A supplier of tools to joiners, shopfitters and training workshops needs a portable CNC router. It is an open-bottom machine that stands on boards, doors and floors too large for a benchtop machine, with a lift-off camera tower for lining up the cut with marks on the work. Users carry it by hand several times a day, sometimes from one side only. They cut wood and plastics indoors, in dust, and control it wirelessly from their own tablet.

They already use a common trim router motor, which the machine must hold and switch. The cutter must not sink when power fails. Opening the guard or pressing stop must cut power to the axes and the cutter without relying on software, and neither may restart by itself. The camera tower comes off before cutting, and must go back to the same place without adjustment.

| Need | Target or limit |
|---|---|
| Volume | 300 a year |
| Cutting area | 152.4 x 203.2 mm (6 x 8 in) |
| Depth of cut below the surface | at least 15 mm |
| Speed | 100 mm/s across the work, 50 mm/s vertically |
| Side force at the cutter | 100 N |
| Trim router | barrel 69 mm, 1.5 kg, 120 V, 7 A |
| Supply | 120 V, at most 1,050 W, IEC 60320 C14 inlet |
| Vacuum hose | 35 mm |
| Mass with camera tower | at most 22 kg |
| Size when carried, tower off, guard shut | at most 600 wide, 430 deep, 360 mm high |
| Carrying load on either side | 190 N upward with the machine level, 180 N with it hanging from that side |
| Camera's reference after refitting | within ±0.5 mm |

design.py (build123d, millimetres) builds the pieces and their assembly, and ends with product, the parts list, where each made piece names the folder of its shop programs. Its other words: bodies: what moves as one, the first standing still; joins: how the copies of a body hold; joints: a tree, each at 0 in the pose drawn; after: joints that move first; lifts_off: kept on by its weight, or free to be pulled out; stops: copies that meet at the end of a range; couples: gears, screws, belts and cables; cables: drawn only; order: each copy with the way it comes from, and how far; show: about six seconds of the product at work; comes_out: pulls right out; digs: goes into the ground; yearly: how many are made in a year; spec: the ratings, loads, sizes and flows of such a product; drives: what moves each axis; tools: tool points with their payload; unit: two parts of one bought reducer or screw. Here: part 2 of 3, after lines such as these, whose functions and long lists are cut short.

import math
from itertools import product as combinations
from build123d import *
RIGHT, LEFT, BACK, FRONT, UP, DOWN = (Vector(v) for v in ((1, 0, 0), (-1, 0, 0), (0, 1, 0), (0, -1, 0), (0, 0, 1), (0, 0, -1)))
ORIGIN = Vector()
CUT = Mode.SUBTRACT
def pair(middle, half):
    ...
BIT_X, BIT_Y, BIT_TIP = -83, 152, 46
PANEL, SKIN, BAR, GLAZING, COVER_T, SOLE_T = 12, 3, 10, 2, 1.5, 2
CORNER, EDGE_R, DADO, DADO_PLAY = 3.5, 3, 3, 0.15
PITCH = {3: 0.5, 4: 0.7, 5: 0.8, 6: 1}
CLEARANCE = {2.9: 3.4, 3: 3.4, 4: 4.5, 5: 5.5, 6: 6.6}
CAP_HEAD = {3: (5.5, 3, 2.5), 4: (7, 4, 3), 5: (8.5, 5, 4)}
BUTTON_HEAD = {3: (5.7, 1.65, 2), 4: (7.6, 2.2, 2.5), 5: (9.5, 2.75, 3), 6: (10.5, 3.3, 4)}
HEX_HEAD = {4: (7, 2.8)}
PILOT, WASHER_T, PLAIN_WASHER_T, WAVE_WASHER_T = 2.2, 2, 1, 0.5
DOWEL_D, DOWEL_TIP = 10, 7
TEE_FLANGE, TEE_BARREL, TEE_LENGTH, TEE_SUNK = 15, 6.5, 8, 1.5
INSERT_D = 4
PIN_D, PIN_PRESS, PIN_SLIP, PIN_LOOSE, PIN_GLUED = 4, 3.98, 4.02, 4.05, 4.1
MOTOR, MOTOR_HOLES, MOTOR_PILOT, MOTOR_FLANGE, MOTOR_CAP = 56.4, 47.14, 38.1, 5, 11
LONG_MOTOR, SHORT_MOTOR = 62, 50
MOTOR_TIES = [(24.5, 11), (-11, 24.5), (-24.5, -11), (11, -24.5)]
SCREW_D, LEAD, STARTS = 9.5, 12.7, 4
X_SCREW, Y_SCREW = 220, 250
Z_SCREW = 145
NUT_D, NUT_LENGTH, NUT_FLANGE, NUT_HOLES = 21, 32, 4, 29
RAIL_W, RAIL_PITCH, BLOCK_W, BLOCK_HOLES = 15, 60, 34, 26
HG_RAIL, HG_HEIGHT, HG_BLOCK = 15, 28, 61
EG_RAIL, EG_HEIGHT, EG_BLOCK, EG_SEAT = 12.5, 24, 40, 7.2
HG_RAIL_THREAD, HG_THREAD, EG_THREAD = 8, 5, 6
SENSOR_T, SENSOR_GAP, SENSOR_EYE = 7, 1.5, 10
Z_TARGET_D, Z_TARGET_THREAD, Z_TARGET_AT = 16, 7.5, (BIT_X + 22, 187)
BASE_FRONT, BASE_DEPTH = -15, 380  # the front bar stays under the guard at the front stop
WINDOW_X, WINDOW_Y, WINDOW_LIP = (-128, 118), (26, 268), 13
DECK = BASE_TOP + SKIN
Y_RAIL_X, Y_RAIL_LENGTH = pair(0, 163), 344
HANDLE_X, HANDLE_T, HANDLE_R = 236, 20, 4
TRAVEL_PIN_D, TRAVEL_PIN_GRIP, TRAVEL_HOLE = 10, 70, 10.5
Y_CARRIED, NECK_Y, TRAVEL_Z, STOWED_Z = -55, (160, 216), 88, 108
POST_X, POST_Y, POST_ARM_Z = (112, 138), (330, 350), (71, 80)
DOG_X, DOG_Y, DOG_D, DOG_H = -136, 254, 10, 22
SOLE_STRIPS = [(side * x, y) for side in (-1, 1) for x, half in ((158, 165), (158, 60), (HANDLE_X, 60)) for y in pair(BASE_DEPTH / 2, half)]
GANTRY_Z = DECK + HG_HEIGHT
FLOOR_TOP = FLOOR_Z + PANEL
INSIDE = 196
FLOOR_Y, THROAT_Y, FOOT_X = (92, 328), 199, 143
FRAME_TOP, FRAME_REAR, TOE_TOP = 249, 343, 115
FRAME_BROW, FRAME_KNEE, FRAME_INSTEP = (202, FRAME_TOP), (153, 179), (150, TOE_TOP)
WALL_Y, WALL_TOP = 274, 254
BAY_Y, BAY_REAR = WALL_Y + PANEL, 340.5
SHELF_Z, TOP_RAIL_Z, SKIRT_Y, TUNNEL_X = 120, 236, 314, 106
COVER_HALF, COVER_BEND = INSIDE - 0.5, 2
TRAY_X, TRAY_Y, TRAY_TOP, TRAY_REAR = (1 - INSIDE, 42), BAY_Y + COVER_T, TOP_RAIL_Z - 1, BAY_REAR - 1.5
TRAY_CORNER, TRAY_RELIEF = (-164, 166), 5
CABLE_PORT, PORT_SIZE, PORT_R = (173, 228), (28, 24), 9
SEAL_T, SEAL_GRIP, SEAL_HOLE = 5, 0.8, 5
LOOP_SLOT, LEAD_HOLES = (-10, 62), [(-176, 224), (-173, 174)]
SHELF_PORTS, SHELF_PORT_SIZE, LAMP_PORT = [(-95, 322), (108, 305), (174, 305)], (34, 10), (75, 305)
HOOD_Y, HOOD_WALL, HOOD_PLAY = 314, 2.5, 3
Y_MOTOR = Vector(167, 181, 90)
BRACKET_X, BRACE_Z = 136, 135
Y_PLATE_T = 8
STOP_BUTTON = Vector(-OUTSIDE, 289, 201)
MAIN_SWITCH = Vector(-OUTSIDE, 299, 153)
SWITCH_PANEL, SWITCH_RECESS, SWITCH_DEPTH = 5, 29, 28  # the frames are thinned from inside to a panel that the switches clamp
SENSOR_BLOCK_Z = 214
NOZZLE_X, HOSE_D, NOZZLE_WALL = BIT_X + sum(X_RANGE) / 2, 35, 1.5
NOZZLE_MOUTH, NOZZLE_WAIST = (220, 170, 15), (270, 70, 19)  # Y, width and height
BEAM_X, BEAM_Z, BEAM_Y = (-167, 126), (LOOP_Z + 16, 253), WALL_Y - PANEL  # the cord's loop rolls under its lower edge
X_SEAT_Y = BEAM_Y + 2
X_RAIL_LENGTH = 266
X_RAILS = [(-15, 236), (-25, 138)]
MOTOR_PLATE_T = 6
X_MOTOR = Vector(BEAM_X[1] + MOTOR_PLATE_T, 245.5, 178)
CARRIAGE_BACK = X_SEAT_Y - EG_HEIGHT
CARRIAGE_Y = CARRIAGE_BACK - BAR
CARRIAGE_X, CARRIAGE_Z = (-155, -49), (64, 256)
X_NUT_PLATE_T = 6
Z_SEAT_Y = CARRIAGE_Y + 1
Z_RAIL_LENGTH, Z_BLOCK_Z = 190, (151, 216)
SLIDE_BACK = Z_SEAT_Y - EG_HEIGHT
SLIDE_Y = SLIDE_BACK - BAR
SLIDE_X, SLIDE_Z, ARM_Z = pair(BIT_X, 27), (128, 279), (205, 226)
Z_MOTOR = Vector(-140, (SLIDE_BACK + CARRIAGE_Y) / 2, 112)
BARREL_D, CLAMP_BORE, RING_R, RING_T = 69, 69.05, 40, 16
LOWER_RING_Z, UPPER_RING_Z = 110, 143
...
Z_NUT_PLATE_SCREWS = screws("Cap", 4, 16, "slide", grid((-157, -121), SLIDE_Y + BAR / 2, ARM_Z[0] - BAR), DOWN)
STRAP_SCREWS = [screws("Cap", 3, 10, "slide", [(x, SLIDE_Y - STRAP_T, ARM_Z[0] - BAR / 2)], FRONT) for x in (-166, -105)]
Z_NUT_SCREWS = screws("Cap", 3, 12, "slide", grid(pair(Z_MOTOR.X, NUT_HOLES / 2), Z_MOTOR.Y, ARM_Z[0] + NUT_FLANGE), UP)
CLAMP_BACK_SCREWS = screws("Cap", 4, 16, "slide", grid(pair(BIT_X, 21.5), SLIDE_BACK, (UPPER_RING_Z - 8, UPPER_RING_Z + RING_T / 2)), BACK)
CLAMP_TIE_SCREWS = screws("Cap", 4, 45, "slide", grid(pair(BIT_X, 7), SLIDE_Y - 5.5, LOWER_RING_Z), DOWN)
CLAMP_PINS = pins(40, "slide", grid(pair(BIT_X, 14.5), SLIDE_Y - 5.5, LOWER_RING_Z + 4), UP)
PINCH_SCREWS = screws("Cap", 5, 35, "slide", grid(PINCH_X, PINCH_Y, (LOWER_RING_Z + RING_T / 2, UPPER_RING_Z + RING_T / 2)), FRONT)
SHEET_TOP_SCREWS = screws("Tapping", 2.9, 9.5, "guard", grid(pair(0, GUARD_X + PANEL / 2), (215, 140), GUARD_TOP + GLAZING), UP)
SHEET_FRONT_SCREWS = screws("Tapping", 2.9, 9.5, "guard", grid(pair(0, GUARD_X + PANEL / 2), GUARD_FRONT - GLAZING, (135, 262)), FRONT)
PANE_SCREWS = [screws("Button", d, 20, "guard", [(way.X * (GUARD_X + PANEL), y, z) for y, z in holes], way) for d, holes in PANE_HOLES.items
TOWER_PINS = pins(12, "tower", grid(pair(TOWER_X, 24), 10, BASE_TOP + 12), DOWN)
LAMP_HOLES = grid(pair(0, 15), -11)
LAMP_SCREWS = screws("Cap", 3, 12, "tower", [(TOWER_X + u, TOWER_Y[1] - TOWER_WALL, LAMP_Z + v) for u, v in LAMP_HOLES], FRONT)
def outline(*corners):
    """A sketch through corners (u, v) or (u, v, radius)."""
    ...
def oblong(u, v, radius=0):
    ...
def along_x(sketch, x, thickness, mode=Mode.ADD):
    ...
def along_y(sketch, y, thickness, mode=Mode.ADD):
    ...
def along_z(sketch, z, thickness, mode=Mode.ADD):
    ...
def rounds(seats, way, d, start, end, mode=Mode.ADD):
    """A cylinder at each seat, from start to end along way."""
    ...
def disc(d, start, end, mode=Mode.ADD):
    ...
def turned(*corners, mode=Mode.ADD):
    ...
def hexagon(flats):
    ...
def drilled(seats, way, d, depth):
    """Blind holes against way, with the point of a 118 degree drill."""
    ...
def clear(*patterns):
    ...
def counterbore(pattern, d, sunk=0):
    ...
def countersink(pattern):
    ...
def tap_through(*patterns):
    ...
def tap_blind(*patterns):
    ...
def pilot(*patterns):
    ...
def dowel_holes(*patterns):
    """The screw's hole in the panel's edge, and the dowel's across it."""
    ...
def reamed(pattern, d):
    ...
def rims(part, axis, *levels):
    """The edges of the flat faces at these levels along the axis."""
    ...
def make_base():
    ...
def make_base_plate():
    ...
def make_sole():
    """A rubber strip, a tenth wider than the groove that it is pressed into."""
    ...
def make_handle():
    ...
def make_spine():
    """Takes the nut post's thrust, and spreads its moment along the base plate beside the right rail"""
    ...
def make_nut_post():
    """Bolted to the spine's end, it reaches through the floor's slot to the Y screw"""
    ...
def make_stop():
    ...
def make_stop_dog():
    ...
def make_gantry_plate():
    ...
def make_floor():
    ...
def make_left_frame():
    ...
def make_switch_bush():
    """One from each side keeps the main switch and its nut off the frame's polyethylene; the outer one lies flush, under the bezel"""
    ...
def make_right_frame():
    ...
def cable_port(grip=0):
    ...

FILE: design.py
def make_back_plate():
    half, tunnel_top, slot_top, recess = INSIDE + DADO, SHELF_Z - 4, FLOOR_TOP + 11, 8.5
    with BuildPart() as plate:
        along_y(outline((-half, FLOOR_TOP), (LOOP_SLOT[0], FLOOR_TOP), (LOOP_SLOT[0], slot_top, 4), (LOOP_SLOT[1], slot_top, 4), (LOOP_SLOT[1], FLOOR_TOP),
                        (TUNNEL_X, FLOOR_TOP), (TUNNEL_X, tunnel_top, 6), (half, tunnel_top), (half, WALL_TOP), (-half, WALL_TOP)), WALL_Y, PANEL)
        along_y(cable_port(), WALL_Y, PANEL, CUT)
        fillet(rims(plate, Axis.Y, WALL_Y).filter_by(lambda e: e.center().Z > 210), EDGE_R)
        along_y(oblong((-half - 10, TRAY_CORNER[0] - 2), pair(STOP_BUTTON.Z, 16), CORNER), BAY_Y - recess, recess, CUT)  # for the stop button's body
        rounds([(x, WALL_Y, z) for x, z in LEAD_HOLES], BACK, 3.4, 0, PANEL, CUT)
        clear(BRACE_REAR_SCREW, LUG_SCREWS)
        for plain, _ in (LUG_WASHERS, BRACE_REAR_WASHERS):
            counterbore(plain, 10.5)
        rounds(BEAM_NUTS.seats, FRONT, TEE_BARREL, 0, PANEL, CUT)
        counterbore(BEAM_NUTS, TEE_FLANGE + 1)
        dowel_holes(*WALL_DOWELS)
        pilot(UNIT_SCREWS, BOARD_SCREWS, MAINS_CLIP_SCREW)
    return plate.part


def make_port_seal():
    """Shuts the cable port against chips, round the X motor's cable"""
    with BuildPart() as seal:
        along_y(cable_port(SEAL_GRIP), BAY_Y - SEAL_T, SEAL_T)
        rounds([(CABLE_PORT[0], BAY_Y, CABLE_PORT[1])], FRONT, SEAL_HOLE, 0, SEAL_T, CUT)
    return seal.part


def shelf_port(x, y, margin=0):
    """Too narrow for a finger."""
    return oblong(pair(x, SHELF_PORT_SIZE[0] / 2 + margin), pair(y, SHELF_PORT_SIZE[1] / 2 + margin), 4.5 + margin)


def make_mains_tray():
    """Lines wall, floor and end of the bay's 120 V side against fire, and spreads the supply's heat"""
    low, end, outer_r = SHELF_Z + PANEL, TRAY_X[0], COVER_BEND + COVER_T
    with BuildPart() as tray:
        along_x(outline((BAY_Y, TRAY_TOP), (BAY_Y, low, outer_r), (TRAY_REAR, low), (TRAY_REAR, low + COVER_T),
                        (TRAY_Y, low + COVER_T, COVER_BEND), (TRAY_Y, TRAY_TOP)), TRAY_X[0], TRAY_X[1] - TRAY_X[0])
        along_x(oblong((BAY_Y, TRAY_REAR), (low, low + TRAY_RELIEF)), end, TRAY_RELIEF, CUT)
        along_y(outline((end, TRAY_TOP), (end, low, outer_r), (end + TRAY_RELIEF, low), (end + TRAY_RELIEF, low + COVER_T),
                        (end + COVER_T, low + COVER_T, COVER_BEND), (end + COVER_T, TRAY_TOP)), BAY_Y + TRAY_RELIEF, TRAY_REAR - BAY_Y - TRAY_RELIEF)
        for notch in tray_notches():
            along_x(notch, end, COVER_T, CUT)
        along_y(tray_corner(), BAY_Y, COVER_T, CUT)
        along_z(tray_port(), low, COVER_T, CUT)
        clear(UNIT_SCREWS)
    return tray.part


def tray_corner():
    return oblong((TRAY_X[0] - 10, TRAY_CORNER[0]), (TRAY_CORNER[1], TRAY_TOP + 10), 5)


def tray_notches():
    """In Y and Z: the bodies of main switch and stop button pass through the tray's end."""
    return [outline((TRAY_Y, s.Z - r), (s.Y + r, s.Z - r, 8), (s.Y + r, s.Z + r, 8), (TRAY_Y, s.Z + r)) for s, r in ((MAIN_SWITCH, 11), (STOP_BUTTON, 13))]


def tray_port():
    """Stands back from the shelf's port, so that the cord never meets its edge."""
    return shelf_port(*SHELF_PORTS[0], 6)


def make_shelf():
    with BuildPart() as shelf:
        along_z(oblong(pair(0, INSIDE + DADO), (BAY_Y, BAY_REAR)), SHELF_Z, PANEL)
        for x, y in SHELF_PORTS:
            along_z(shelf_port(x, y), SHELF_Z, PANEL, CUT)
        dowel_holes(*SHELF_DOWELS)
        pilot(COVER_SCREWS, HOOD_SCREWS)
    return shelf.part


def make_top_rail():
    with BuildPart() as rail:
        along_z(outline((-INSIDE, BAY_Y), (155, BAY_Y), (155, 312, 6), (INSIDE, 312), (INSIDE, BAY_REAR), (-INSIDE, BAY_REAR)), TOP_RAIL_Z, PANEL)
        fillet(rims(rail, Axis.Z, TOP_RAIL_Z + PANEL).sort_by(Axis.Y)[-1], EDGE_R)
        dowel_holes(*TOP_RAIL_DOWELS)
        pilot(COVER_TOP_SCREWS)
    return rail.part


def make_skirt():
    with BuildPart() as skirt:
        along_y(oblong((-INSIDE, TUNNEL_X), (FLOOR_TOP, 100)), SKIRT_Y, PANEL)
        dowel_holes(*SKIRT_DOWELS)
    return skirt.part


def make_y_motor_bracket():
    top = BRACE_Z + PANEL + 2
    with BuildPart() as bracket:
        along_y(outline((BRACKET_X, FLOOR_TOP), (INSIDE, FLOOR_TOP), (INSIDE, top), (BRACKET_X + 18, top, 4), (BRACKET_X, 126, 4)), Y_MOTOR.Y, PANEL)
        along_y(oblong(pair(BRACKET_X, 7), pair(Y_MOTOR.Z, 9), CORNER), Y_MOTOR.Y, PANEL, CUT)
        rounds([Y_MOTOR], BACK, MOTOR_PILOT + 0.2, 0, 2, CUT)  # NEMA 23 face
        rounds([Y_MOTOR], BACK, NUT_D, 0, PANEL, CUT)  # clears the nut's nose
        rounds([Y_MOTOR + (19, 0, 37)], BACK, 12, 0, PANEL, CUT)
        clear(BRACE_FRONT_SCREW, Y_MOTOR_SCREWS)
        dowel_holes(BRACKET_DOWELS)
    return bracket.part


def make_y_motor_plate():
    """The motor's screws clamp the bracket against it; the nut's nose runs into its hole"""
    with BuildPart() as plate:
        along_y(oblong(pair(Y_MOTOR.X, 28.5), pair(Y_MOTOR.Z, 28.5), 4), Y_MOTOR.Y + PANEL, Y_PLATE_T)
        rounds([Y_MOTOR], BACK, NUT_D + 3, PANEL, PANEL + Y_PLATE_T, CUT)
        tap_through(Y_MOTOR_SCREWS)
    return plate.part


def make_brace():
    front = Y_MOTOR.Y + PANEL
    with BuildPart() as brace:
        along_z(outline((BRACKET_X, front), (INSIDE, front), (INSIDE, WALL_Y), (162, WALL_Y), (162, 240, 6), (BRACKET_X, 240, 3)), BRACE_Z, PANEL)
        dowel_holes(*BRACE_DOWELS)
        drilled(TOUCH_PLATE_INSERT.seats, LEFT, INSERT_D, TOUCH_PLATE_SCREW.length - 1)
    return brace.part


def make_touch_plate():
    with BuildPart() as plate:
        along_x(oblong(pair(TOUCH_PLATE_SCREW.seats[0].Y, 8), (FLOOR_TOP + 1, 157), 2), BRACKET_X - SKIN, SKIN)
        clear(TOUCH_PLATE_SCREW)
        tap_through(PLATE_TERMINAL_SCREW)
    return plate.part


def make_sensor_block():
    with BuildPart() as block:
        along_z(oblong((-INSIDE, X_SENSOR.seats[0].X), (231, WALL_Y), 1), SENSOR_BLOCK_Z - PANEL / 2, PANEL)
        dowel_holes(SENSOR_BLOCK_DOWEL)
        pilot(X_SENSOR_SCREW)
    return block.part


def make_hinge_lug():
    low = PIVOT.Z - 2 * BOSS_R
    with BuildPart() as lug:
        along_x(outline((WALL_Y, low), (WALL_Y, PIVOT.Z + BOSS_R, 10), (PIVOT.Y - BOSS_R, PIVOT.Z + BOSS_R, 10.5),
                        (PIVOT.Y - BOSS_R, low, 10.5)), INSIDE - PANEL, PANEL)
        rounds([PIVOT], RIGHT, PIVOT_BORE, 0, INSIDE, CUT)
        dowel_holes(LUG_DOWELS)
    return lug.part


def cover_openings():
    """Cut-outs of the cover's rear face, in X and Z"""
    with BuildSketch() as openings:
        with Locations(INLET):
            RectangleRounded(28, 32, 1)  # IEC 60320 C14 with fuse drawer
        with Locations(FAN), GridLocations(1, 6, 1, 5):
            SlotOverall(24, 4)
        with Locations(VENTS), GridLocations(8, 1, 9, 1):
            SlotOverall(48, 3, rotation=90)
    return openings.sketch


def make_cover():
    top = TOP_RAIL_Z + PANEL
    with BuildPart() as cover:
        along_x(outline((BAY_Y + 0.5, top), (BAY_REAR, top, COVER_BEND), (BAY_REAR, SHELF_Z), (BAY_REAR + COVER_T, SHELF_Z),
                        (BAY_REAR + COVER_T, top + COVER_T, COVER_BEND + COVER_T), (BAY_Y + 0.5, top + COVER_T)), -COVER_HALF, 2 * COVER_HALF)
        along_y(cover_openings(), BAY_REAR, COVER_T, CUT)
        clear(COVER_SCREWS, COVER_TOP_SCREWS, FAN_SCREWS, INLET_SCREWS, EARTH_SCREW)
    return cover.part


def make_screw_hood():
    """Shields the Y screw's free end; the nut post's head runs inside it"""
    half, hem, end = NUT_D / 2 + HOOD_PLAY, POST_ARM_Z[1] + HOOD_PLAY, Y_MOTOR.Y + Y_SCREW + 3
    with BuildPart() as hood:
        along_z(oblong(pair(Y_MOTOR.X, 27), (HOOD_Y, BAY_REAR), 3), SHELF_Z - HOOD_WALL, HOOD_WALL)
        for wall, mode in ((HOOD_WALL, Mode.ADD), (0, CUT)):
            (left, right), top = pair(Y_MOTOR.X, half + wall), SHELF_Z - HOOD_WALL + wall
            along_y(outline((left, hem), (right, hem), (right, top, 4 + wall), (left, top, 4 + wall)), HOOD_Y, end - HOOD_Y, mode)
        clear(HOOD_SCREWS)
    return hood.part


def make_dust_nozzle():
    """A slot as wide as the X travel, close behind the bit; its duct runs under the gantry to a port for a 35 mm vacuum hose"""
    def section(y, width, height, wall):
        return Plane.XZ.offset(-y) * oblong(pair(NOZZLE_X, width / 2 - wall), (GANTRY_Z - height + wall, GANTRY_Z - wall), 4 - wall).face()

    neck, port, end, port_z = FLOOR_Y[1] + 2, 355, 378, GANTRY_Z - NOZZLE_WAIST[2] + HOSE_D / 2
    with BuildPart() as nozzle:
        for seat in NOZZLE_SCREWS.seats:
            along_z(oblong(pair(seat.X, 6), pair(seat.Y, 4), 1), GANTRY_Z - 14, 14)
        for wall, mode in ((0, Mode.ADD), (NOZZLE_WALL, CUT)):
            hose = Face(Wire.make_circle(HOSE_D / 2 - wall, Plane((NOZZLE_X, port, port_z), RIGHT, FRONT)))
            loft([section(*NOZZLE_MOUTH, wall), section(*NOZZLE_WAIST, wall)], mode=mode)
            extrude(section(*NOZZLE_WAIST, wall), neck - NOZZLE_WAIST[0], dir=BACK, mode=mode)
            loft([section(neck, *NOZZLE_WAIST[1:], wall), hose], mode=mode)
            rounds([(NOZZLE_X, 0, port_z)], BACK, HOSE_D - 2 * wall, port, end, mode)
        pilot(NOZZLE_SCREWS)
    return nozzle.part


# ---------------------------------------------------------------- X axis


def make_beam():
    with BuildPart() as beam:
        along_y(oblong(BEAM_X, BEAM_Z, 6), BEAM_Y, PANEL)
        for x, z in X_RAILS:  # each rail lies against the lower shoulder of its seat
            seat = oblong((x - X_RAIL_LENGTH / 2 - CORNER, BEAM_X[1] + 10), (z - RAIL_W / 2, z + RAIL_W / 2 + 0.5), CORNER)
            along_y(seat, BEAM_Y, X_SEAT_Y - BEAM_Y, CUT)
        clear(BEAM_SCREWS)
        tap_through(X_RAIL_SCREWS, X_STOP_SCREWS)
        tap_blind(X_PLATE_SCREWS, X_MOTOR_REAR_SCREWS, BEAM_EARTH_SCREW)
    return beam.part


def make_x_motor_plate():
    with BuildPart() as plate:
        along_x(oblong(pair(X_MOTOR.Y, 28.5), pair(X_MOTOR.Z, 28.5), 4), BEAM_X[1], MOTOR_PLATE_T)
        rounds([X_MOTOR], LEFT, MOTOR_PILOT + 0.2, 0, MOTOR_PLATE_T, CUT)  # NEMA 23 face
        clear(X_MOTOR_REAR_SCREWS)
        countersink(X_PLATE_SCREWS)
        tap_through(X_MOTOR_FRONT_SCREWS)
    return plate.part


def make_carriage():
    (left, right), (low, high), ledge = CARRIAGE_X, CARRIAGE_Z, Z_MOTOR.Z + MOTOR_PLATE_T
    with BuildPart() as carriage:
        along_y(outline((-108, low, 4), (right, low, 4), (right, high, 4), (left + 5, high), (left, high - 5), (left, 160, 6), (left - 13, 147, 6),
                        (left - 13, ledge), (-108, ledge, CORNER)), CARRIAGE_Y, BAR)
        along_y(oblong((BIT_X - RAIL_W / 2, BIT_X + RAIL_W / 2 + 0.2), CARRIAGE_Z), CARRIAGE_Y, Z_SEAT_Y - CARRIAGE_Y, CUT)
        along_y(oblong(pair(right, NUT_LENGTH + 1), pair(X_MOTOR.Z, 20), 12), X_MOTOR.Y - NUT_D / 2 - 0.5, BAR, CUT)
        clear(X_BLOCK_SCREWS, MOTOR_CLIP_SCREW)
        counterbore(X_BLOCK_SCREWS, 8)
        tap_through(Z_RAIL_SCREWS, Z_UPPER_STOP_SCREW, Z_SENSOR_SCREW, CARRIAGE_CLIP_SCREW, LOOP_CLIP_SCREW)
        tap_blind(X_NUT_PLATE_SCREWS, Z_PLATE_SCREWS, X_TARGET, EDGE_CLIP_SCREW)
    return carriage.part


def make_x_nut_plate():
    """Carries the X nut on the carriage's right edge"""
    z, nose = X_MOTOR.Z, X_MOTOR.Y + NUT_D / 2
    with BuildPart() as plate:
        along_x(outline((CARRIAGE_Y, z - 33, 2), (CARRIAGE_BACK, z - 33, 2), (nose, z - 19, 3), (nose, z + 19, 3), (CARRIAGE_BACK, z + 33, 2),
                        (CARRIAGE_Y, z + 33, 2)), CARRIAGE_X[1], X_NUT_PLATE_T)
        rounds([X_MOTOR], LEFT, 12, 0, X_SCREW, CUT)
        clear(X_NUT_PLATE_SCREWS)
        tap_through(X_NUT_SCREWS)
    return plate.part


def make_z_motor_plate():
    with BuildPart() as plate:
        along_z(oblong(pair(Z_MOTOR.X, 28.5), pair(Z_MOTOR.Y, 28.5), 4), Z_MOTOR.Z, MOTOR_PLATE_T)
        rounds([Z_MOTOR], UP, MOTOR_PILOT + 0.2, 0, MOTOR_PLATE_T, CUT)  # NEMA 23 face
        countersink(Z_PLATE_SCREWS)
        tap_through(Z_MOTOR_SCREWS, Z_LOWER_STOP_SCREW)
    return plate.part


# ---------------------------------------------------------------- Z axis


def make_z_plate():
    (left, right), (low, high), head, tip = SLIDE_X, SLIDE_Z, (-137, -71), -175
    with BuildPart() as plate:
        along_y(outline((left, low, 2), (right, low, 2), (right, 232, 6), (head[1], 250, 6), (head[1], high, 4), (head[0], high, 4),
                        (head[0], ARM_Z[1], CORNER), (tip + 4, ARM_Z[1]), (tip, ARM_Z[1] - 4), (tip, ARM_Z[0]), (left, ARM_Z[0], CORNER)), SLIDE_Y, BAR)
        along_y(oblong(SLIDE_X, (low, UPPER_RING_Z + RING_T)), SLIDE_Y, CLAMP_SEAT, CUT)  # its shoulder squares the clamp
        rounds(grid((-131, -119), SLIDE_Y, 269) + [(-92, SLIDE_Y, 180)], BACK, 4.5, 0, BAR, CUT)  # spare holes
        rounds(Z_UPPER_STOP.seats, FRONT, 8, 0, 40, CUT)  # lets the stop's screw and key through
        clear(Z_BLOCK_SCREWS, CLAMP_BACK_SCREWS, Z_TARGET_SCREW)
        counterbore(Z_BLOCK_SCREWS, 8)
        tap_through(SLIDE_CLIP_SCREW, STRAP_SCREWS[1])
        tap_blind(Z_NUT_PLATE_SCREWS, PLUG_CLIP_SCREW, BOW_CLIP_SCREW)
    return plate.part


def make_z_target():
    """What the Z home sensor sees"""
    with BuildPart() as target:
        disc(Z_TARGET_D, 0, Z_TARGET_H)
        chamfer(target.edges().sort_by(Axis.Z)[-1], 0.5)
        drilled([UP * Z_TARGET_H], UP, 4 - PITCH[4], Z_TARGET_THREAD + 2)
        disc(4, Z_TARGET_H - Z_TARGET_THREAD, Z_TARGET_H, CUT)
    return target.part


def make_z_nut_strap():
    """Ties the nut plate's front edge to the Z plate."""
    left, right = (p.seats[0] for p in STRAP_SCREWS)
    with BuildPart() as strap:
        along_y(oblong((left.X - 4, right.X + 4), pair(left.Z, BAR / 2), 1), SLIDE_Y - STRAP_T, STRAP_T)
        clear(*STRAP_SCREWS)
    return strap.part


def make_z_nut_plate():
    rear, step = CARRIAGE_Y - 1, SLIDE_X[0] - 4
    with BuildPart() as plate:
        along_z(outline((-170, SLIDE_Y, 2), (step, SLIDE_Y), (step, SLIDE_BACK + 4, CORNER), (-103, SLIDE_BACK + 4, 2), (-103, rear, 2), (-170, rear, 2)), ARM_Z[0] - BAR, BAR)
        rounds([Z_MOTOR], UP, 12, 0, Z_SCREW, CUT)
        clear(Z_NUT_PLATE_SCREWS)
        tap_through(Z_NUT_SCREWS)
        tap_blind(STRAP_SCREWS[0])
    return plate.part


def split_ring(z, slit, *front):
    """A slit ring with a flat back and a pinch lug on the left; front: the corners of its front edge."""
    lug, back = PINCH_X - 5.5, SLIDE_Y + CLAMP_SEAT
    with BuildPart() as ring:
        along_z(outline(*front, (BIT_X + RING_R, 172, 20), (SLIDE_X[1], back), (SLIDE_X[0], back), (SLIDE_X[0], 187, 4), (lug, 182, 3),
                        (lug, PINCH_Y, 1), (PINCH_X + 7, PINCH_Y, CORNER)), z, RING_T)
        rounds([(BIT_X, BIT_Y, z)], UP, CLAMP_BORE, 0, RING_T, CUT)
        if slit:
            along_z(oblong((lug - 1, BIT_X), SLIT_Y), z, RING_T, CUT)
        tap_blind(PINCH_SCREWS)
        rounds(PINCH_SCREWS.seats, BACK, CLEARANCE[5], 0, SLIT_Y[1] - PINCH_SCREWS.seats[0].Y, CUT)
    return ring.part


def make_upper_ring(slit=True):
    with BuildPart() as ring:
        add(split_ring(UPPER_RING_Z, slit, (BIT_X - 26.5, BIT_Y - RING_R, 37), (BIT_X + RING_R, BIT_Y - RING_R, RING_R)))
        reamed(CLAMP_PINS, PIN_SLIP)
        tap_through(CLAMP_TIE_SCREWS)
        tap_blind(CLAMP_BACK_SCREWS)
    return ring.part

def make_lower_ring(slit=True):
    """Its two pins line up the bores of both rings; the thread in its front corner is spare."""
    front = BIT_Y - RING_R - 1
    with BuildPart() as ring:
        add(split_ring(LOWER_RING_Z, slit, (BIT_X - 36, front + 8, 8), (BIT_X - 16, front, 25), (BIT_X + 33, front, 6), (BIT_X + RING_R, BIT_Y - 12, 30)))
        rounds([(BIT_X + 27, front + 7, LOWER_RING_Z)], UP, 4, 0, RING_T, CUT)
        reamed(CLAMP_PINS, PIN_PRESS)
        clear(CLAMP_TIE_SCREWS)
    return ring.part


def make_clamp_spacer():
    low = LOWER_RING_Z + RING_T
    with BuildPart() as spacer:
        along_z(oblong(SLIDE_X, (181, SLIDE_Y + CLAMP_SEAT), 1), low, UPPER_RING_Z - low)
        rounds([(BIT_X, BIT_Y, 0)], UP, BARREL_D + 2, low, UPPER_RING_Z, CUT)
        reamed(CLAMP_PINS, PIN_LOOSE)
        clear(CLAMP_TIE_SCREWS)
        tap_blind(CLAMP_BACK_SCREWS)
    return spacer.part


# ---------------------------------------------------------------- guard


def when_shut(y, z, *radius):
    """Where a corner of the raised guard lies once it is shut."""
    point = (RAISED.inverse() * Pos(0, y, z)).position
    return (point.Y, point.Z, *radius)


def make_guard_arm():
    gap, bar = GUARD_GAP, 12
    sill = FRAME_TOP + gap
    with BuildSketch() as blank:
        add(outline((PIVOT.Y, sill), when_shut(PIVOT.Y, 256), when_shut(300, 256, 6), when_shut(310, FRAME_TOP, 3), (236.9, GUARD_TOP, 3),
                    (GUARD_FRONT, GUARD_TOP, GUARD_R), (GUARD_FRONT, TOE_TOP, 3), (FRAME_INSTEP[0] - gap, TOE_TOP, 27),
                    (FRAME_KNEE[0] - gap, FRAME_KNEE[1] + 0.5, 16), (FRAME_BROW[0] - 1, sill, 9)))
        with Locations((PIVOT.Y, PIVOT.Z)):
            Circle(BOSS_R)
        fillet(blank.vertices().filter_by(lambda v: abs(math.hypot(v.X - PIVOT.Y, v.Y - PIVOT.Z) - BOSS_R) < 0.01 and v.X < PIVOT.Y), CORNER)
        add(outline((220, GUARD_TOP - bar, 5), (GUARD_FRONT + bar, GUARD_TOP - bar, GUARD_R - bar), (GUARD_FRONT + bar, TOE_TOP + bar, 6),
                    (137, TOE_TOP + bar, 15), (140, 184, 20), (194, sill + bar, 8), (236, sill + bar, 9)), mode=CUT)
    with BuildPart() as arm:
        along_x(blank.sketch, GUARD_X, PANEL)
        fillet(rims(arm, Axis.X, GUARD_X, GUARD_X + PANEL), ARM_R)
        rounds([PIVOT], RIGHT, PIVOT_BORE, GUARD_X, GUARD_X + PANEL, CUT)
        clear(*PANE_SCREWS)
        pilot(SHEET_TOP_SCREWS, SHEET_FRONT_SCREWS)
        rounds(MAGNET_SCREWS.seats, RIGHT, PILOT, 0, 2 * PANEL, CUT)  # through, so that one arm serves both sides
    return arm.part


def guard_notches():
    return [oblong(x, (GUARD_HEM - 10, GUARD_NOTCH_Z), 3) for x in GUARD_NOTCHES]


def make_guard_sheet():
    """Shuts the front down to 2 over the deck."""
    half, low = GUARD_X + PANEL, GUARD_HEM
    with BuildPart() as sheet:
        along_x(outline((GUARD_REAR, GUARD_TOP), (GUARD_REAR, GUARD_TOP + GLAZING), (GUARD_FRONT - GLAZING, GUARD_TOP + GLAZING, GUARD_R + GLAZING),
                        (GUARD_FRONT - GLAZING, low), (GUARD_FRONT, low), (GUARD_FRONT, GUARD_TOP, GUARD_R)), -half, 2 * half)
        for notch in guard_notches():
            along_y(notch, GUARD_FRONT - GLAZING, GLAZING, CUT)
        clear(SHEET_TOP_SCREWS, SHEET_FRONT_SCREWS)
    return sheet.part


def make_guard_pane():
    front, low, top = GUARD_FRONT + PANE_GAP, TOE_TOP + 2, GUARD_TOP - PANE_GAP
    with BuildPart() as pane:
        along_x(outline((GUARD_REAR, top, 3), (front, top, GUARD_R), (front, low, 3), (FRAME_INSTEP[0] + 3, low, 20),
                        (FRAME_KNEE[0] + 3, FRAME_KNEE[1], 10), (FRAME_BROW[0] + 1, FRAME_TOP - 4, 6), (GUARD_REAR, FRAME_TOP - 4, 3)), GUARD_X - GLAZING, GLAZING)
        clear(*PANE_SCREWS, MAGNET_SCREWS)
    return pane.part


# ---------------------------------------------------------------- camera tower


def tower_hollow(play=0):
    return oblong(pair(TOWER_X, TOWER_W / 2 - TOWER_WALL - play), (TOWER_Y[0] + TOWER_WALL + play, TOWER_Y[1] - TOWER_WALL - play))


def make_tower_foot():
    """Straddles the base's front bar, where two pins locate it; the marker frame lies under its rear toe."""
    sole, left, shoulder = oblong(pair(TOWER_X, TOWER_FOOT_W / 2), TOWER_FOOT_Y), TOWER_X - TOWER_FOOT_W / 2, 24
    with BuildPart() as foot:
        along_z(sole, MARKER_T, shoulder - MARKER_T)
        loft([Plane.XY.offset(shoulder) * sole, Plane.XY.offset(TOWER_FOOT_H) * oblong(pair(TOWER_X, TOWER_W / 2 + 2), (TOWER_Y[0] - 2, 44))])
        along_z(tower_hollow(0.2), TOWER_FOOT_H, 10)  # spigot
        along_x(oblong((BASE_FRONT - 0.3, WINDOW_Y[0] + WINDOW_LIP + 0.3), (0, DECK + 0.1)), left, TOWER_FOOT_W, CUT)
        drilled([s + DOWN * TOWER_PINS.length for s in TOWER_PINS.seats], DOWN, PIN_GLUED, TOWER_PINS.length + 1)
    return foot.part


def make_tower():
    (front, rear), inner = TOWER_Y, TOWER_W - 2 * TOWER_WALL
    with BuildPart() as tower:
        along_x(outline((front, TOWER_FOOT_H), (rear, TOWER_FOOT_H), (rear, TOWER_TOP[1]), (front, TOWER_TOP[0])), TOWER_X - TOWER_W / 2, TOWER_W)
        along_z(oblong(pair(TOWER_X, TOWER_W / 2), TOWER_Y), TOWER_SEAM, 0.6, CUT)
        along_z(oblong(pair(TOWER_X, TOWER_W / 2 - 0.3), (front + 0.3, rear - 0.3)), TOWER_SEAM, 0.6)
        along_x(outline((front + TOWER_WALL, TOWER_FOOT_H), (rear - TOWER_WALL, TOWER_FOOT_H), (rear - TOWER_WALL, 105), ((front + rear) / 2, 128),
                        (front + TOWER_WALL, 105)), TOWER_X - inner / 2, inner, CUT)
        clear(LAMP_SCREWS)
        rounds(LAMP_SCREWS.seats, FRONT, 6.2, 1, rear - front, CUT)  # wide enough to pass the screws' heads
    return tower.part


def make_marker_frame():
    with BuildPart() as frame:
        along_z(oblong((-106, 114), MARKER_Y, 6), 0, MARKER_T)
        along_z(oblong((-81, 82), (MARKER_Y[0] + 10, MARKER_Y[1] - 14), 2), 0, MARKER_T, CUT)
    return frame.part


def make_board():
    with BuildPart() as board:
        along_z(oblong(pair(0, BOARD_SIZE[0] / 2), pair(0, BOARD_SIZE[1] / 2)), 0, BOARD_T)
        rounds([(u, v, 0) for u, v in BOARD_HOLES], UP, 3.2, 0, BOARD_T, CUT)
    return board.part


# ---------------------------------------------------------------- bought: guides


def rail_section(height, play=0):
    half = RAIL_W / 2 + play
    right = [(half, 0), (half, height - 9), (half - 2, height - 7), (half - 2, height - 5.5), (half, height - 3.5), (half, height - 1.5), (half - 1.5, height + play)]
    return outline(*right, *[(-u, v) for u, v in reversed(right)])


def make_y_rail():
    with BuildPart() as rail:
        along_x(rail_section(HG_RAIL), -Y_RAIL_LENGTH / 2, Y_RAIL_LENGTH)
        rounds(grid(rail_holes(Y_RAIL_LENGTH), 0, 0), UP, 5, 0, HG_RAIL_THREAD, CUT)
    return rail.part


def make_low_rail(length):
    with BuildPart() as rail:
        along_x(rail_section(EG_RAIL), -length / 2, length)
        with Locations(*grid(rail_holes(length), 0, EG_RAIL)):
            CounterBoreHole(2.25, 3.75, EG_RAIL - EG_SEAT)
    return rail.part


def make_block(length, height, rail, holes_along, depth):
    with BuildPart() as block:
        along_x(oblong(pair(0, BLOCK_W / 2), (4.5, height), 0.5), 9 - length / 2, length - 18)
        along_x(oblong(pair(0, BLOCK_W / 2 - 0.5), (4.5, height - 1), 2), -length / 2, length)
        along_x(rail_section(rail, 0.04), -length / 2, length, CUT)
        rounds(grid(holes_along, block_holes(0), height), DOWN, 4, 0, depth, CUT)
    return block.part




def motor_section():
    """The square frame, with its corners relieved for the mounting screws."""
    a, b = MOTOR / 2, MOTOR_HOLES / 2 - 5
    quarter = [(a, b, 1), (b, b, 4.5), (b, a, 1)]
    return outline(*[(u * c - v * s, u * s + v * c, r) for c, s in ((1, 0), (0, 1), (-1, 0), (0, -1)) for u, v, r in quarter])


def tie_holes(d, start, end, mode=CUT):
    rounds([(u, v, 0) for u, v in MOTOR_TIES], UP, d, start, end, mode)


def make_motor_front_cap():
    with BuildPart() as cap:
        along_z(oblong(pair(0, MOTOR / 2), pair(0, MOTOR / 2), 4), -MOTOR_FLANGE, MOTOR_FLANGE)
        along_z(motor_section(), -MOTOR_CAP, MOTOR_CAP - MOTOR_FLANGE)
        disc(MOTOR_PILOT, 0, 1.6)
        turned((0, 2), (6, 2), (6, -1), (13, -1), (13, -9), (23, -9), (23, -MOTOR_CAP), (0, -MOTOR_CAP), mode=CUT)
        rounds(grid(motor_holes(0), motor_holes(0), 0), DOWN, 5.2, 0, MOTOR_FLANGE, CUT)
        tie_holes(3, -MOTOR_CAP, -2)
    return cap.part


def make_motor_rear_cap():
    with BuildPart() as cap:
        along_z(motor_section(), 0, MOTOR_CAP)
        turned((0, 1), (11, 1), (11, 2), (13, 2), (13, 9), (23, 9), (23, MOTOR_CAP), (0, MOTOR_CAP), mode=CUT)
        tie_holes(3.2, 0, MOTOR_CAP)
        tie_holes(5.8, 0, 3)
    return cap.part


def make_stator(length):
    stack = length - 2 * MOTOR_CAP
    with BuildPart() as stator:
        along_z(motor_section(), MOTOR_CAP - length, stack)
        disc(47, -length, 0, CUT)
        with Locations((0, 0, -length / 2)), PolarLocations(20, 8):
            Box(8, 6, stack)
        disc(33, -length, 0, CUT)
        tie_holes(3.2, -length, 0)
    return stator.part


def make_windings(length):
    stack = length - 2 * MOTOR_CAP
    with BuildPart() as windings:
        with Locations((0, 0, -length / 2)):
            Cylinder(21.5, stack + 2)
            Cylinder(20, stack + 2, mode=CUT)
            with PolarLocations(19.8, 8):
                Box(4.4, 12, stack + 3.6)
                Box(8, 6, stack, mode=CUT)
    return windings.part


def make_motor_bearing():
    """6000-2Z"""
    with BuildPart() as bearing:
        turned((5, 0), (7, 0), (7, 0.4), (11, 0.4), (11, 0), (13, 0), (13, 8), (11, 8), (11, 7.6), (7, 7.6), (7, 8), (5, 8))
    return bearing.part


def lead_thread(half_turns):
    """The four-start thread: half a turn of its flanks, repeated and closed at both ends."""
    with BuildSketch() as lobes:
        Circle(SCREW_D / 2)
        with PolarLocations(SCREW_D / 2 + 1, STARTS):
            Circle(2.4, mode=CUT)
    flanks = Solid.extrude_linear_with_rotation(lobes.face(), ORIGIN, UP * LEAD / 2, 180).faces().filter_by(GeomType.PLANE, reverse=True)
    steps = [Pos(0, 0, k * LEAD / 2) for k in range(half_turns + 1)]
    return Solid(Shell([step * flank for step in steps[:-1] for flank in flanks] + [lobes.face(), steps[-1] * lobes.face()]))


def make_rotor(length, screw):
    """Two magnet cups on a shaft that runs out as the lead screw."""
    middle, half_turns = -length / 2, int((screw - 3) // (LEAD / 2))
    plain = screw - half_turns * LEAD / 2
    with BuildPart() as rotor:
        turned((0, 2 - length), (4.98, 2 - length), (4.98, 10.05 - length), (6.5, 10.05 - length), (6.5, 12 - length), (16.2, 12 - length), (16.2, middle - 1),
               (14, middle - 1), (14, middle + 1), (16.2, middle + 1), (16.2, -12), (6.5, -12), (6.5, -9.05), (4.98, -9.05), (4.98, plain), (0, plain))
        add(Pos(0, 0, plain) * lead_thread(half_turns))
    return rotor.part


def make_lead_nut():
    """Flange and three tapered fingers."""
    with BuildPart() as nut:
        along_z(oblong(pair(0, 19), pair(0, NUT_D / 2), 8), 0, NUT_FLANGE)
        turned((0, NUT_FLANGE), (9.5, NUT_FLANGE), (9.5, 13), (8, 13), (8, 25), (9.5, 25), (9, NUT_LENGTH), (0, NUT_LENGTH))
        disc(SCREW_D + 0.1, 0, NUT_LENGTH, CUT)
        with Locations((0, 0, NUT_LENGTH - 8)), PolarLocations(7, 3):
            Box(8, 1.2, 16, mode=CUT)
        rounds(grid(pair(0, NUT_HOLES / 2), 0, 0), UP, CLEARANCE[3], 0, NUT_FLANGE, CUT)
    return nut.part


def make_ring(bore, outside, start, end):
    with BuildPart() as ring:
        disc(outside, start, end)
        disc(bore, start, end, CUT)
    return ring.part


# ---------------------------------------------------------------- bought: trim router


def make_router_barrel():
    r = BARREL_D / 2
    grooves = [c for z in (134, 167, 179, 191) for c in ((r, z), (r - 0.8, z + 0.4), (r - 0.8, z + 1.6), (r, z + 2))]
    with BuildPart() as barrel:
        turned((8.05, NOSE_Z), (r - 1, NOSE_Z, 3), (r, NOSE_Z + 16), *grooves, (r, CAP_Z[0]), (30, CAP_Z[0]), (30, 198), (19, 198), (19, 148),
               (31, 148), (31, NOSE_Z + 20), (8.05, NOSE_Z + 20))
        along_x(oblong(pair(0, 14), (NOSE_Z + 3, NOSE_Z + 16), 1), -r, 8, CUT)
        with Locations((0, 0, NOSE_Z + 10)), PolarLocations(21, 5, -100, 250):
            Cylinder(5, 20, mode=CUT)
    return barrel.part


def make_router_cap():
    low, high = CAP_Z
    with BuildPart() as cap:
        turned((0, low), (42, low, 2), (44, low + 6, 6), (44, low + 24, 3), (41.5, low + 28, 3), (38, high - 1, 2.5), (20, high, 20), (0, high))
        along_x(oblong(pair(0, 21), (low + 1, low + 37), 5), -44, 14)
        along_x(oblong(pair(0, 18), (low + 1.5, low + 26), 5), -47, 4)
        along_y(oblong(pair(0, 19), (low + 4, low + 23), 2), -45, 10)
        along_y(oblong(pair(0, 17), (low + 6, low + 21), 1), -45, 0.6, CUT)
        along_x(oblong(pair(0, 10), (low + 26, high - 5), 6), 30, 15)
        turned((0, low), (33, low), (33, high - 18), (5.05, high - 18), (5.05, high - 9), (0, high - 9), mode=CUT)
        along_x(oblong(pair(0, 12), (low + 39, low + 46)), -45, 12, CUT)
        with Locations((0, 0, high - 8)):
            with PolarLocations(39, 4, CAP_SCREW_ANGLE):
                Box(11, 9, 22, mode=CUT)
            for start in (80, 260):
                with PolarLocations(40, 4, start, 32):
                    Box(7, 2.5, 13, mode=CUT)
        with Locations((0, 0, high - 24)), PolarLocations(CAP_SCREW_R, 4, CAP_SCREW_ANGLE):
            Cylinder(1.45, 10, mode=CUT)
        for x in range(-28, 29, 7):
            along_z(oblong(pair(x, 1.6), pair(0, math.sqrt(31 ** 2 - x ** 2)), 1.5), high - 5, 5, CUT)
    return cap.part


def make_router_spindle():
    """Collet nut, shaft, fan, armature and commutator."""
    with BuildPart() as spindle:
        turned((0, COLLET_Z + 12), (8, COLLET_Z + 12), (8, NOSE_Z + 20.1), (11, NOSE_Z + 20.1), (11, 122), (28, 122), (28, 132), (8, 138), (8, 145),
               (18.5, 148), (18.5, 198), (11, 205), (11, 226), (7, 226), (7, CAP_Z[1] - 18.1), (5, CAP_Z[1] - 18.1), (5, CAP_Z[1] - 10), (0, CAP_Z[1] - 10))
        along_z(hexagon(17), COLLET_Z + 2, 12)
        disc(16, COLLET_Z, COLLET_Z + 2)
        turned((0, COLLET_Z), *COLLET_CONE, (3.3, COLLET_Z + 18), (3.3, COLLET_Z + 25), (0, COLLET_Z + 25), mode=CUT)
    return spindle.part


def make_collet():
    with BuildPart() as collet:
        turned((3.16, COLLET_Z), *COLLET_CONE, (3.16, COLLET_Z + 18))
        with Locations((0, 0, COLLET_Z + 7)), PolarLocations(4, 4):
            Box(4, 0.6, 14, mode=CUT)
    return collet.part


def make_router_switch():
    with BuildPart() as switch:
        along_x(oblong(pair(0, 15), (CAP_Z[0] + 4, CAP_Z[0] + 23.5), 3), -48, 1)
        along_x(oblong(pair(0, 10), (CAP_Z[0] + 8, CAP_Z[0] + 20), 2), -50, 2)
    return switch.part


def make_router_dial():
    with BuildPart() as dial:
        along_z(outline((-33, -11.5), (-33, 11.5), (-37, 11.5), (-41.5, 0, 20), (-37, -11.5)), CAP_Z[0] + 39, 6.5)
    return dial.part


def make_router_lock():
    with BuildPart() as button:
        along_x(oblong(pair(0, 7), (NOSE_Z + 4, NOSE_Z + 15), 4), 1.5 - BARREL_D / 2, 6.5)
    return button.part


def make_bit():
    """A 1/8 inch two-flute cutter on a 1/4 inch shank."""
    with BuildPart() as bit:
        turned((0, BIT_TIP), (1.59, BIT_TIP), (1.59, BIT_TIP + 16), (3.175, BIT_TIP + 21), (3.175, COLLET_Z + 25), (0, COLLET_Z + 25))
        with Locations((0, 0, BIT_TIP + 6)), Locations((1.3, 1), (-1.3, -1)):
            Box(2, 2, 12, mode=CUT)
    return bit.part


# ---------------------------------------------------------------- bought: electrics


def make_flanged_unit(span, width, height):
    """A closed unit with a screw ear at each end."""
    with BuildPart() as unit:
        along_z(oblong(pair(0, span / 2 + 4), pair(0, width / 2), 2), 0, 2)
        along_z(oblong(pair(0, span / 2 - 4), pair(0, width / 2), 2), 0, height)
        rounds(grid(pair(0, span / 2), 0, 0), UP, 3.4, 0, 2, CUT)
    return unit.part


def make_panel_switch(thread, head, height):
    """A short-body switch with its contacts inside the threaded barrel."""
    with BuildPart() as switch:
        turned((0, -SWITCH_DEPTH), (thread / 2 - 1, -SWITCH_DEPTH), (thread / 2 - 1, -19), (thread / 2, -19), (thread / 2, 0), (head / 2, 0), (head / 2, height - 1.5, 1),
               (head / 2 - 4, height - 1.5), (head / 2 - 4, height, 1), (head / 4, height), (head / 4, height - 0.5), (0, height - 0.5))
    return switch.part


def make_home_sensor():
    with BuildPart() as sensor:
        along_z(oblong(pair(0, 14), pair(0, 6), 1), 0, SENSOR_T)
        disc(3.2, 0, SENSOR_T, CUT)
    return sensor.part


def make_reed_case():
    """The guard switch and its magnet come in the same case."""
    with BuildPart() as case:
        along_x(outline((-7, 0), (7, 0), (7, 6), (0.5, 6), (0.5, 2), (-7, 2)), -11.5, 23)
        rounds([(u, v, 0) for u, v in REED_HOLES], UP, 3.2, 0, 2, CUT)
    return case.part


def make_cable_clip(d):
    centre = (0, d / 2 + 5.5, d / 2 + CLIP_T)
    with BuildPart() as clip:
        along_z(oblong(pair(0, 4.5), (-4, centre[1] + 1)), 0, CLIP_T)
        rounds([centre], RIGHT, d + 1.8, -4.5, 4.5)
        rounds([centre], RIGHT, d - 0.4, -4.5, 4.5, CUT)
        disc(CLEARANCE[3], 0, CLIP_T, CUT)
    return clip.part


def make_ring_terminal(d):
    with BuildPart() as terminal:
        disc(2 * d, 0, TERMINAL_T)
        along_z(oblong((0, 8), pair(0, 1.5)), 0, TERMINAL_T)
        along_x(outline((-2, 0), (2, 0), (2, 4, 1.9), (-2, 4, 1.9)), TERMINAL_LENGTH - 5, 5)
        disc(d + 0.3, 0, TERMINAL_T, CUT)
    return terminal.part


def make_work_lamp():
    with BuildPart() as lamp:
        along_z(oblong(pair(0, 70), pair(0, 6), 3), 0, 5)
        rounds(grid(pair(0, 64), 0, 0), UP, 3.4, 0, 5, CUT)
    return lamp.part


def make_fan():
    with BuildPart() as fan:
        along_z(oblong(pair(0, 20), pair(0, 20), 3), 0, FAN_T)
        disc(38, 0, FAN_T, CUT)
        disc(18, 0.5, FAN_T)
        with Locations((0, 0, FAN_T / 2)), PolarLocations(13.8, 7):
            Box(11, 8, 0.8, rotation=(40, 0, 0))
        rounds(grid(pair(0, 16), pair(0, 16), 0), UP, 3.4, 0, FAN_T, CUT)
    return fan.part


def make_fan_guard():
    with BuildPart() as guard:
        along_z(oblong(pair(0, 20), pair(0, 20), 3), 0, FAN_GUARD_T)
        for x in range(-15, 16, 5):
            along_z(oblong(pair(x, 2), pair(0, math.sqrt(18 ** 2 - x ** 2)), 1), 0, FAN_GUARD_T, CUT)
        rounds(grid(pair(0, 16), pair(0, 16), 0), UP, 3.4, 0, FAN_GUARD_T, CUT)
    return guard.part


def make_fan_filter():
    with BuildPart() as mesh:
        along_z(oblong(pair(0, 20), pair(0, 20), 3), 0, FILTER_T)
        for x in range(-16, 17, 2):
            along_z(oblong(pair(x, 0.7), pair(0, math.sqrt(18 ** 2 - x ** 2))), 0, FILTER_T, CUT)
        rounds(grid(pair(0, 16), pair(0, 16), 0), UP, 3.4, 0, FILTER_T, CUT)
    return mesh.part


def make_inlet():
    with BuildPart() as inlet:
        along_z(oblong(pair(0, 24.5), pair(0, 18), 5), 0, 3)
        along_z(oblong(pair(0, 13.7), pair(0, 15.7), 2), -21, 21)
        along_z(outline((-12, -3), (12, -3), (12, 8), (7, 13), (-7, 13), (-12, 8)), -14, 17, CUT)
        along_z(oblong(pair(0, 11), (-14, -6), 1), 3, 1)
        rounds(grid(pair(0, 20), 0, 0), UP, 3.4, 0, 3, CUT)
        with Locations((-7, 3, -8), (7, 3, -8), (0, 7, -8)):
            Box(2, 4, 13)
    return inlet.part


def make_probe_clip():
    """Its jaws bite the top of the touch plate."""
    x, tip = BRACKET_X - SKIN / 2, 211
    with BuildPart() as clip:
        along_z(outline((x - 3, tip), (x - 6.5, 180, 8), (x - 5, 162), (x - 2, 150), (x + 2, 150), (x + 5, 162), (x + 6.5, 180, 8), (x + 3, tip)), 150, 8)
        along_z(outline((x - SKIN / 2, tip), (x - SKIN / 2, 198), (x - 4, 186), (x + 4, 186), (x + SKIN / 2, 198), (x + SKIN / 2, tip)), 150, 9, CUT)
        along_z(oblong(pair(x, 3.5), (163, 177), 2), 150, 9, CUT)
    return clip.part


def make_webcam_clip():
    with BuildPart() as clip:
        along_x(oblong((-25, 27), (0, 16), 6), -22, 44)
        fillet(rims(clip, Axis.X, -22, 22), 2)
        along_x(oblong((-26, 14), (7.6, 8.4)), -22, 44, CUT)
        along_x(oblong((-28, -22), (4, 12), 2.5), -10, 20)
        rounds([CAMERA_HINGE], RIGHT, KNUCKLE[0], *pair(0, KNUCKLE[1] / 2))
    return clip.part


def make_webcam():
    """Built round its tilt hinge, looking along Y."""
    back, face, half, middle = CAMERA_CORD[1], 14, 37, 12
    with BuildPart() as camera:
        along_y(oblong(pair(0, half), pair(middle, 13), 11), back, face - back)
        fillet(rims(camera, Axis.Y, back), 5)
        for x in pair(0, 25):  # the seams of its end caps and of its back panel
            along_x(oblong((back - 1, back + 0.4), pair(middle, 13)), x - 0.3, 0.6, CUT)
        along_y(oblong(pair(0, 20), pair(middle, 6), 3), back, 0.4, CUT)
        along_y(oblong(pair(0, 19.4), pair(middle, 5.4), 2.4), back, 0.4)
        rounds([CAMERA_CORD], FRONT, 7, 0, 2)
        along_x(oblong((back - 1, -2), (-2, 3), 1), -20, 40, CUT)
        rounds([ORIGIN], RIGHT, KNUCKLE[0], *pair(0, KNUCKLE[1] / 2), CUT)
        rounds([(0, face, middle)], BACK, 20, 0, 2)
        rounds([(0, face, middle)], BACK, 9, 0.5, 2, CUT)
    return camera.part


def make_tower_lamp():
    with BuildPart() as lamp:
        turned((0, 0), (LAMP_D / 2, 0), (LAMP_D / 2, 14, 3), (LAMP_D / 2 - 6, 14), (LAMP_D / 2 - 6, 12.5), (0, 12.5))
        along_x(outline((-28, 12), (-28, 30, 1), (-24, 30, 1), (-19, 12)), -14, 28)
        rounds([(u, v, 0) for u, v in LAMP_HOLES], UP, 3, 0, 10, CUT)
    return lamp.part


def make_rubber_band():
    with BuildPart() as band:
        along_x(outline((TOWER_Y[0] - 1, 105.5), (TOWER_Y[1] + 1, 100.5), (TOWER_Y[1] + 1, 104), (TOWER_Y[0] - 1, 109)), TOWER_X - TOWER_W / 2 - 1, TOWER_W + 2)
        along_z(oblong(pair(TOWER_X, TOWER_W / 2), TOWER_Y), 90, 30, CUT)
    return band.part


# ---------------------------------------------------------------- bought: fasteners


def shank(d, length):
    return [(0, -length), (d / 2 - 0.4, -length), (d / 2, 0.4 - length)]


def make_cap_screw(d, length):
    head, height, key = CAP_HEAD[d]
    with BuildPart() as screw:
        turned(*shank(d, length), (d / 2, 0), (head / 2, 0), (head / 2, 0.9 * height), (head / 2 - 0.1 * height, height), (0, height))
        along_z(hexagon(key), 0.45 * height, height, CUT)
    return screw.part


def make_button_screw(d, length):
    head, height, key = BUTTON_HEAD[d]
    with BuildPart() as screw:
        turned(*shank(d, length), (d / 2, 0), (head / 2, 0), (head / 2, 0.15 * height), (0.3 * head, height, 0.2 * head), (0, height))
        along_z(hexagon(key), 0.4 * height, height, CUT)
    return screw.part


def make_hex_screw(d, length):
    flats, height = HEX_HEAD[d]
    with BuildPart() as screw:
        turned(*shank(d, length), (d / 2, 0), (0, 0))
        along_z(hexagon(flats), 0, height)
    return screw.part


def make_countersunk_screw(d, length):
    with BuildPart() as screw:
        turned(*shank(d, length), (d / 2, -0.62 * d), (1.12 * d, 0), (0, 0))
        along_z(hexagon(BUTTON_HEAD[d][2]), -0.45 * d, d, CUT)
    return screw.part


def make_tapping_screw(d, length):
    with BuildPart() as screw:
        turned((0, -length), (0.3, -length), (d / 2, 0.8 * d - length), (d / 2, 0), (2.75, 0), (2.75, 2.4, 1.2), (0, 2.4))
        with Locations((0, 0, 2.4)):
            Box(3, 0.7, 2.6, mode=CUT)
            Box(0.7, 3, 2.6, mode=CUT)
    return screw.part


def make_shoulder_screw():
    top = PIVOT_SHOULDER + 3
    with BuildPart() as screw:
        turned(*shank(6, PIVOT_THREAD), (3, 0), (3.99, 0), (3.99, PIVOT_SHOULDER), (6.5, PIVOT_SHOULDER), (6.5, top, 1.5), (0, top))
        along_z(hexagon(4), top - 2.5, 2.5, CUT)
    return screw.part


def make_thumb_screw():
    with BuildPart() as screw:
        turned(*shank(3, TOUCH_PLATE_SCREW.length), (1.5, 0), (6, 0), (6, 2.5, 0.5), (0, 2.5))
    return screw.part


def make_travel_pin():
    """A ball-lock pin, drawn without its balls."""
    with BuildPart() as pin:
        disc(TRAVEL_PIN_D, 0, TRAVEL_PIN_GRIP + 9)
        chamfer(pin.edges().sort_by(Axis.Z)[-1], 1)
        disc(18, -20, 0)
        disc(10, -25, -20)
    return pin.part


def make_nut(d, flats, height, insert=0):
    with BuildPart() as nut:
        along_z(hexagon(flats), 0, height)
        disc(flats - 0.5, 0, height + insert)
        disc(d, 0, height + insert, CUT)
    return nut.part


def make_cross_dowel(d, length):
    with BuildPart() as dowel:
        rounds([ORIGIN], RIGHT, DOWEL_D, -length / 2, length / 2)
        disc(d, -DOWEL_D / 2, DOWEL_D / 2, CUT)
        along_x(oblong(pair(0, 0.6), pair(0, DOWEL_D / 2)), length / 2 - 1.5, 1.5, CUT)
    return dowel.part


def make_tee_nut():
    with BuildPart() as nut:
        turned((2.5, -TEE_LENGTH), (TEE_BARREL / 2, -TEE_LENGTH), (TEE_BARREL / 2, 0), (TEE_FLANGE / 2, 0), (TEE_FLANGE / 2, 1.2), (2.5, 1.2))
    return nut.part


def make_pin(length):
    with BuildPart() as pin:
        disc(PIN_D, 0, length)
        chamfer(pin.edges().filter_by(GeomType.CIRCLE), 0.4)
    return pin.part


# ---------------------------------------------------------------- assembly

X_DRIVE = Plane(X_MOTOR, UP, LEFT).location
Y_DRIVE = Plane(Y_MOTOR, UP, BACK).location
Z_DRIVE = Plane(Z_MOTOR, RIGHT, UP).location
DRIVES = [(X_DRIVE, LONG_MOTOR), (Y_DRIVE, LONG_MOTOR), (Z_DRIVE, SHORT_MOTOR)]
LEAD_NUTS = [X_DRIVE * Pos(0, 0, X_MOTOR.X - CARRIAGE_X[1]), Plane((Y_MOTOR.X, POST_Y[0], Y_MOTOR.Z), UP, FRONT).location, Z_DRIVE * Pos(0, 0, ARM_Z[0] - Z_MOTOR.Z)]
TOWER_ROOF = Pos(TOWER_X, sum(TOWER_Y) / 2, sum(TOWER_TOP) / 2) * Rot(-TOWER_SLOPE, 0, 0) * Pos(0, 0, GLUE_LINE)
WEBCAM_PLACE = TOWER_ROOF * Pos(CAMERA_HINGE) * Rot(TOWER_SLOPE - CAMERA_TILT, 0, 0)

def placed(piece, shape):
    return [MACHINE * (RAISED if p.link == "guard" else Pos()) * place * shape for p in PATTERNS if p.piece == piece for place in p.places]


def facing(point, way):
    return MACHINE * Plane(point, z_dir=way).location


def facing_back(spot, y=TRAY_Y):
    return MACHINE * Plane((spot[0], y, spot[1]), LEFT, BACK).location


if __name__ == "__main__":
    sole, handle, lug, arm, pane = make_sole(), make_handle(), make_hinge_lug(), make_guard_arm(), make_guard_pane()
    front_cap, rear_cap, bearing = make_motor_front_cap(), make_motor_rear_cap(), make_motor_bearing()
    long_stator, long_windings, long_tie, short_tie = make_stator(LONG_MOTOR), make_windings(LONG_MOTOR), make_cap_screw(3, 55), make_cap_screw(3, 43)
    lead_nut, collar, switch_nut = make_lead_nut(), make_ring(16, NUT_D, 13, 25), make_ring(19, 24, 0, 3.5)
    router_screw = make_tapping_screw(2.9, 9.5)
    assembly = Compound(children=[
        MACHINE * make_base(),  # Base-1
        MACHINE * make_base_plate(),  # Base plate-1
        *[MACHINE * Pos(x, y, 0) * sole for x, y in SOLE_STRIPS],  # Sole
        *[MACHINE * Pos(x, 0, 0) * handle for x in (-2 * HANDLE_X - HANDLE_T, 0)],  # Handle
        facing((-HANDLE_X - HANDLE_T / 2, NECK_Y[0], STOWED_Z), BACK) * make_travel_pin(),  # Travel pin-1
        MACHINE * make_spine(),  # Spine-1
        MACHINE * make_nut_post(),  # Nut post-1
        *placed("Stop", make_stop()),  # Stop
        facing((DOG_X, DOG_Y, GANTRY_Z - DOG_H), UP) * make_stop_dog(),  # Stop dog-1
        MACHINE * make_gantry_plate(),  # Gantry plate-1
        MACHINE * make_floor(),  # Gantry floor-1
        MACHINE * make_left_frame(),  # Left frame-1
        *placed("Switch bush", make_switch_bush()),  # Switch bush
        MACHINE * make_right_frame(),  # Right frame-1
        MACHINE * make_back_plate(),  # Back plate-1
        MACHINE * make_port_seal(),  # Port seal-1
        MACHINE * make_mains_tray(),  # Mains tray-1
        MACHINE * make_shelf(),  # Shelf-1
        MACHINE * make_top_rail(),  # Top rail-1
        MACHINE * make_skirt(),  # Skirt-1
        MACHINE * make_y_motor_bracket(),  # Y motor bracket-1
        MACHINE * make_y_motor_plate(),  # Y motor plate-1
        MACHINE * make_brace(),  # Brace-1
        MACHINE * make_touch_plate(),  # Touch plate-1
        MACHINE * make_sensor_block(),  # Sensor block-1
        *[MACHINE * Pos(x, 0, 0) * lug for x in (PANEL - 2 * INSIDE, 0)],  # Hinge lug
        MACHINE * make_cover(),  # Cover-1
        MACHINE * make_screw_hood(),  # Screw hood-1
        MACHINE * make_dust_nozzle(),  # Dust nozzle-1
        MACHINE * make_beam(),  # Beam-1
        MACHINE * make_x_motor_plate(),  # X motor plate-1
        MACHINE * make_carriage(),  # Carriage-1
        MACHINE * make_x_nut_plate(),  # X nut plate-1
        MACHINE * make_z_motor_plate(),  # Z motor plate-1
        MACHINE * make_z_plate(),  # Z plate-1
        MACHINE * make_z_nut_plate(),  # Z nut plate-1
        MACHINE * make_z_nut_strap(),  # Z nut strap-1
        facing((Z_TARGET_AT[0], SLIDE_BACK + Z_TARGET_H, Z_TARGET_AT[1]), FRONT) * make_z_target(),  # Z target-1
        MACHINE * make_upper_ring(),  # Upper clamp ring-1
        MACHINE * make_lower_ring(),  # Lower clamp ring-1
        MACHINE * make_clamp_spacer(),  # Clamp spacer-1
        *[MACHINE * RAISED * Pos(x, 0, 0) * arm for x in (-2 * GUARD_X - PANEL, 0)],  # Guard arm
        *[MACHINE * RAISED * Pos(x, 0, 0) * pane for x in (GLAZING - 2 * GUARD_X, 0)],  # Guard pane
        MACHINE * RAISED * make_guard_sheet(),  # Guard sheet-1
        MACHINE * make_tower_foot(),  # Tower foot-1
        MACHINE * make_tower(),  # Tower-1
        MACHINE * make_marker_frame(),  # Marker frame-1
        MACHINE * BOARD_PLANE.location * make_board(),  # Interface board-1
        *placed("Y rail", make_y_rail()),  # Y rail
        *placed("X rail", make_low_rail(X_RAIL_LENGTH)),  # X rail
        *placed("Z rail", make_low_rail(Z_RAIL_LENGTH)),  # Z rail
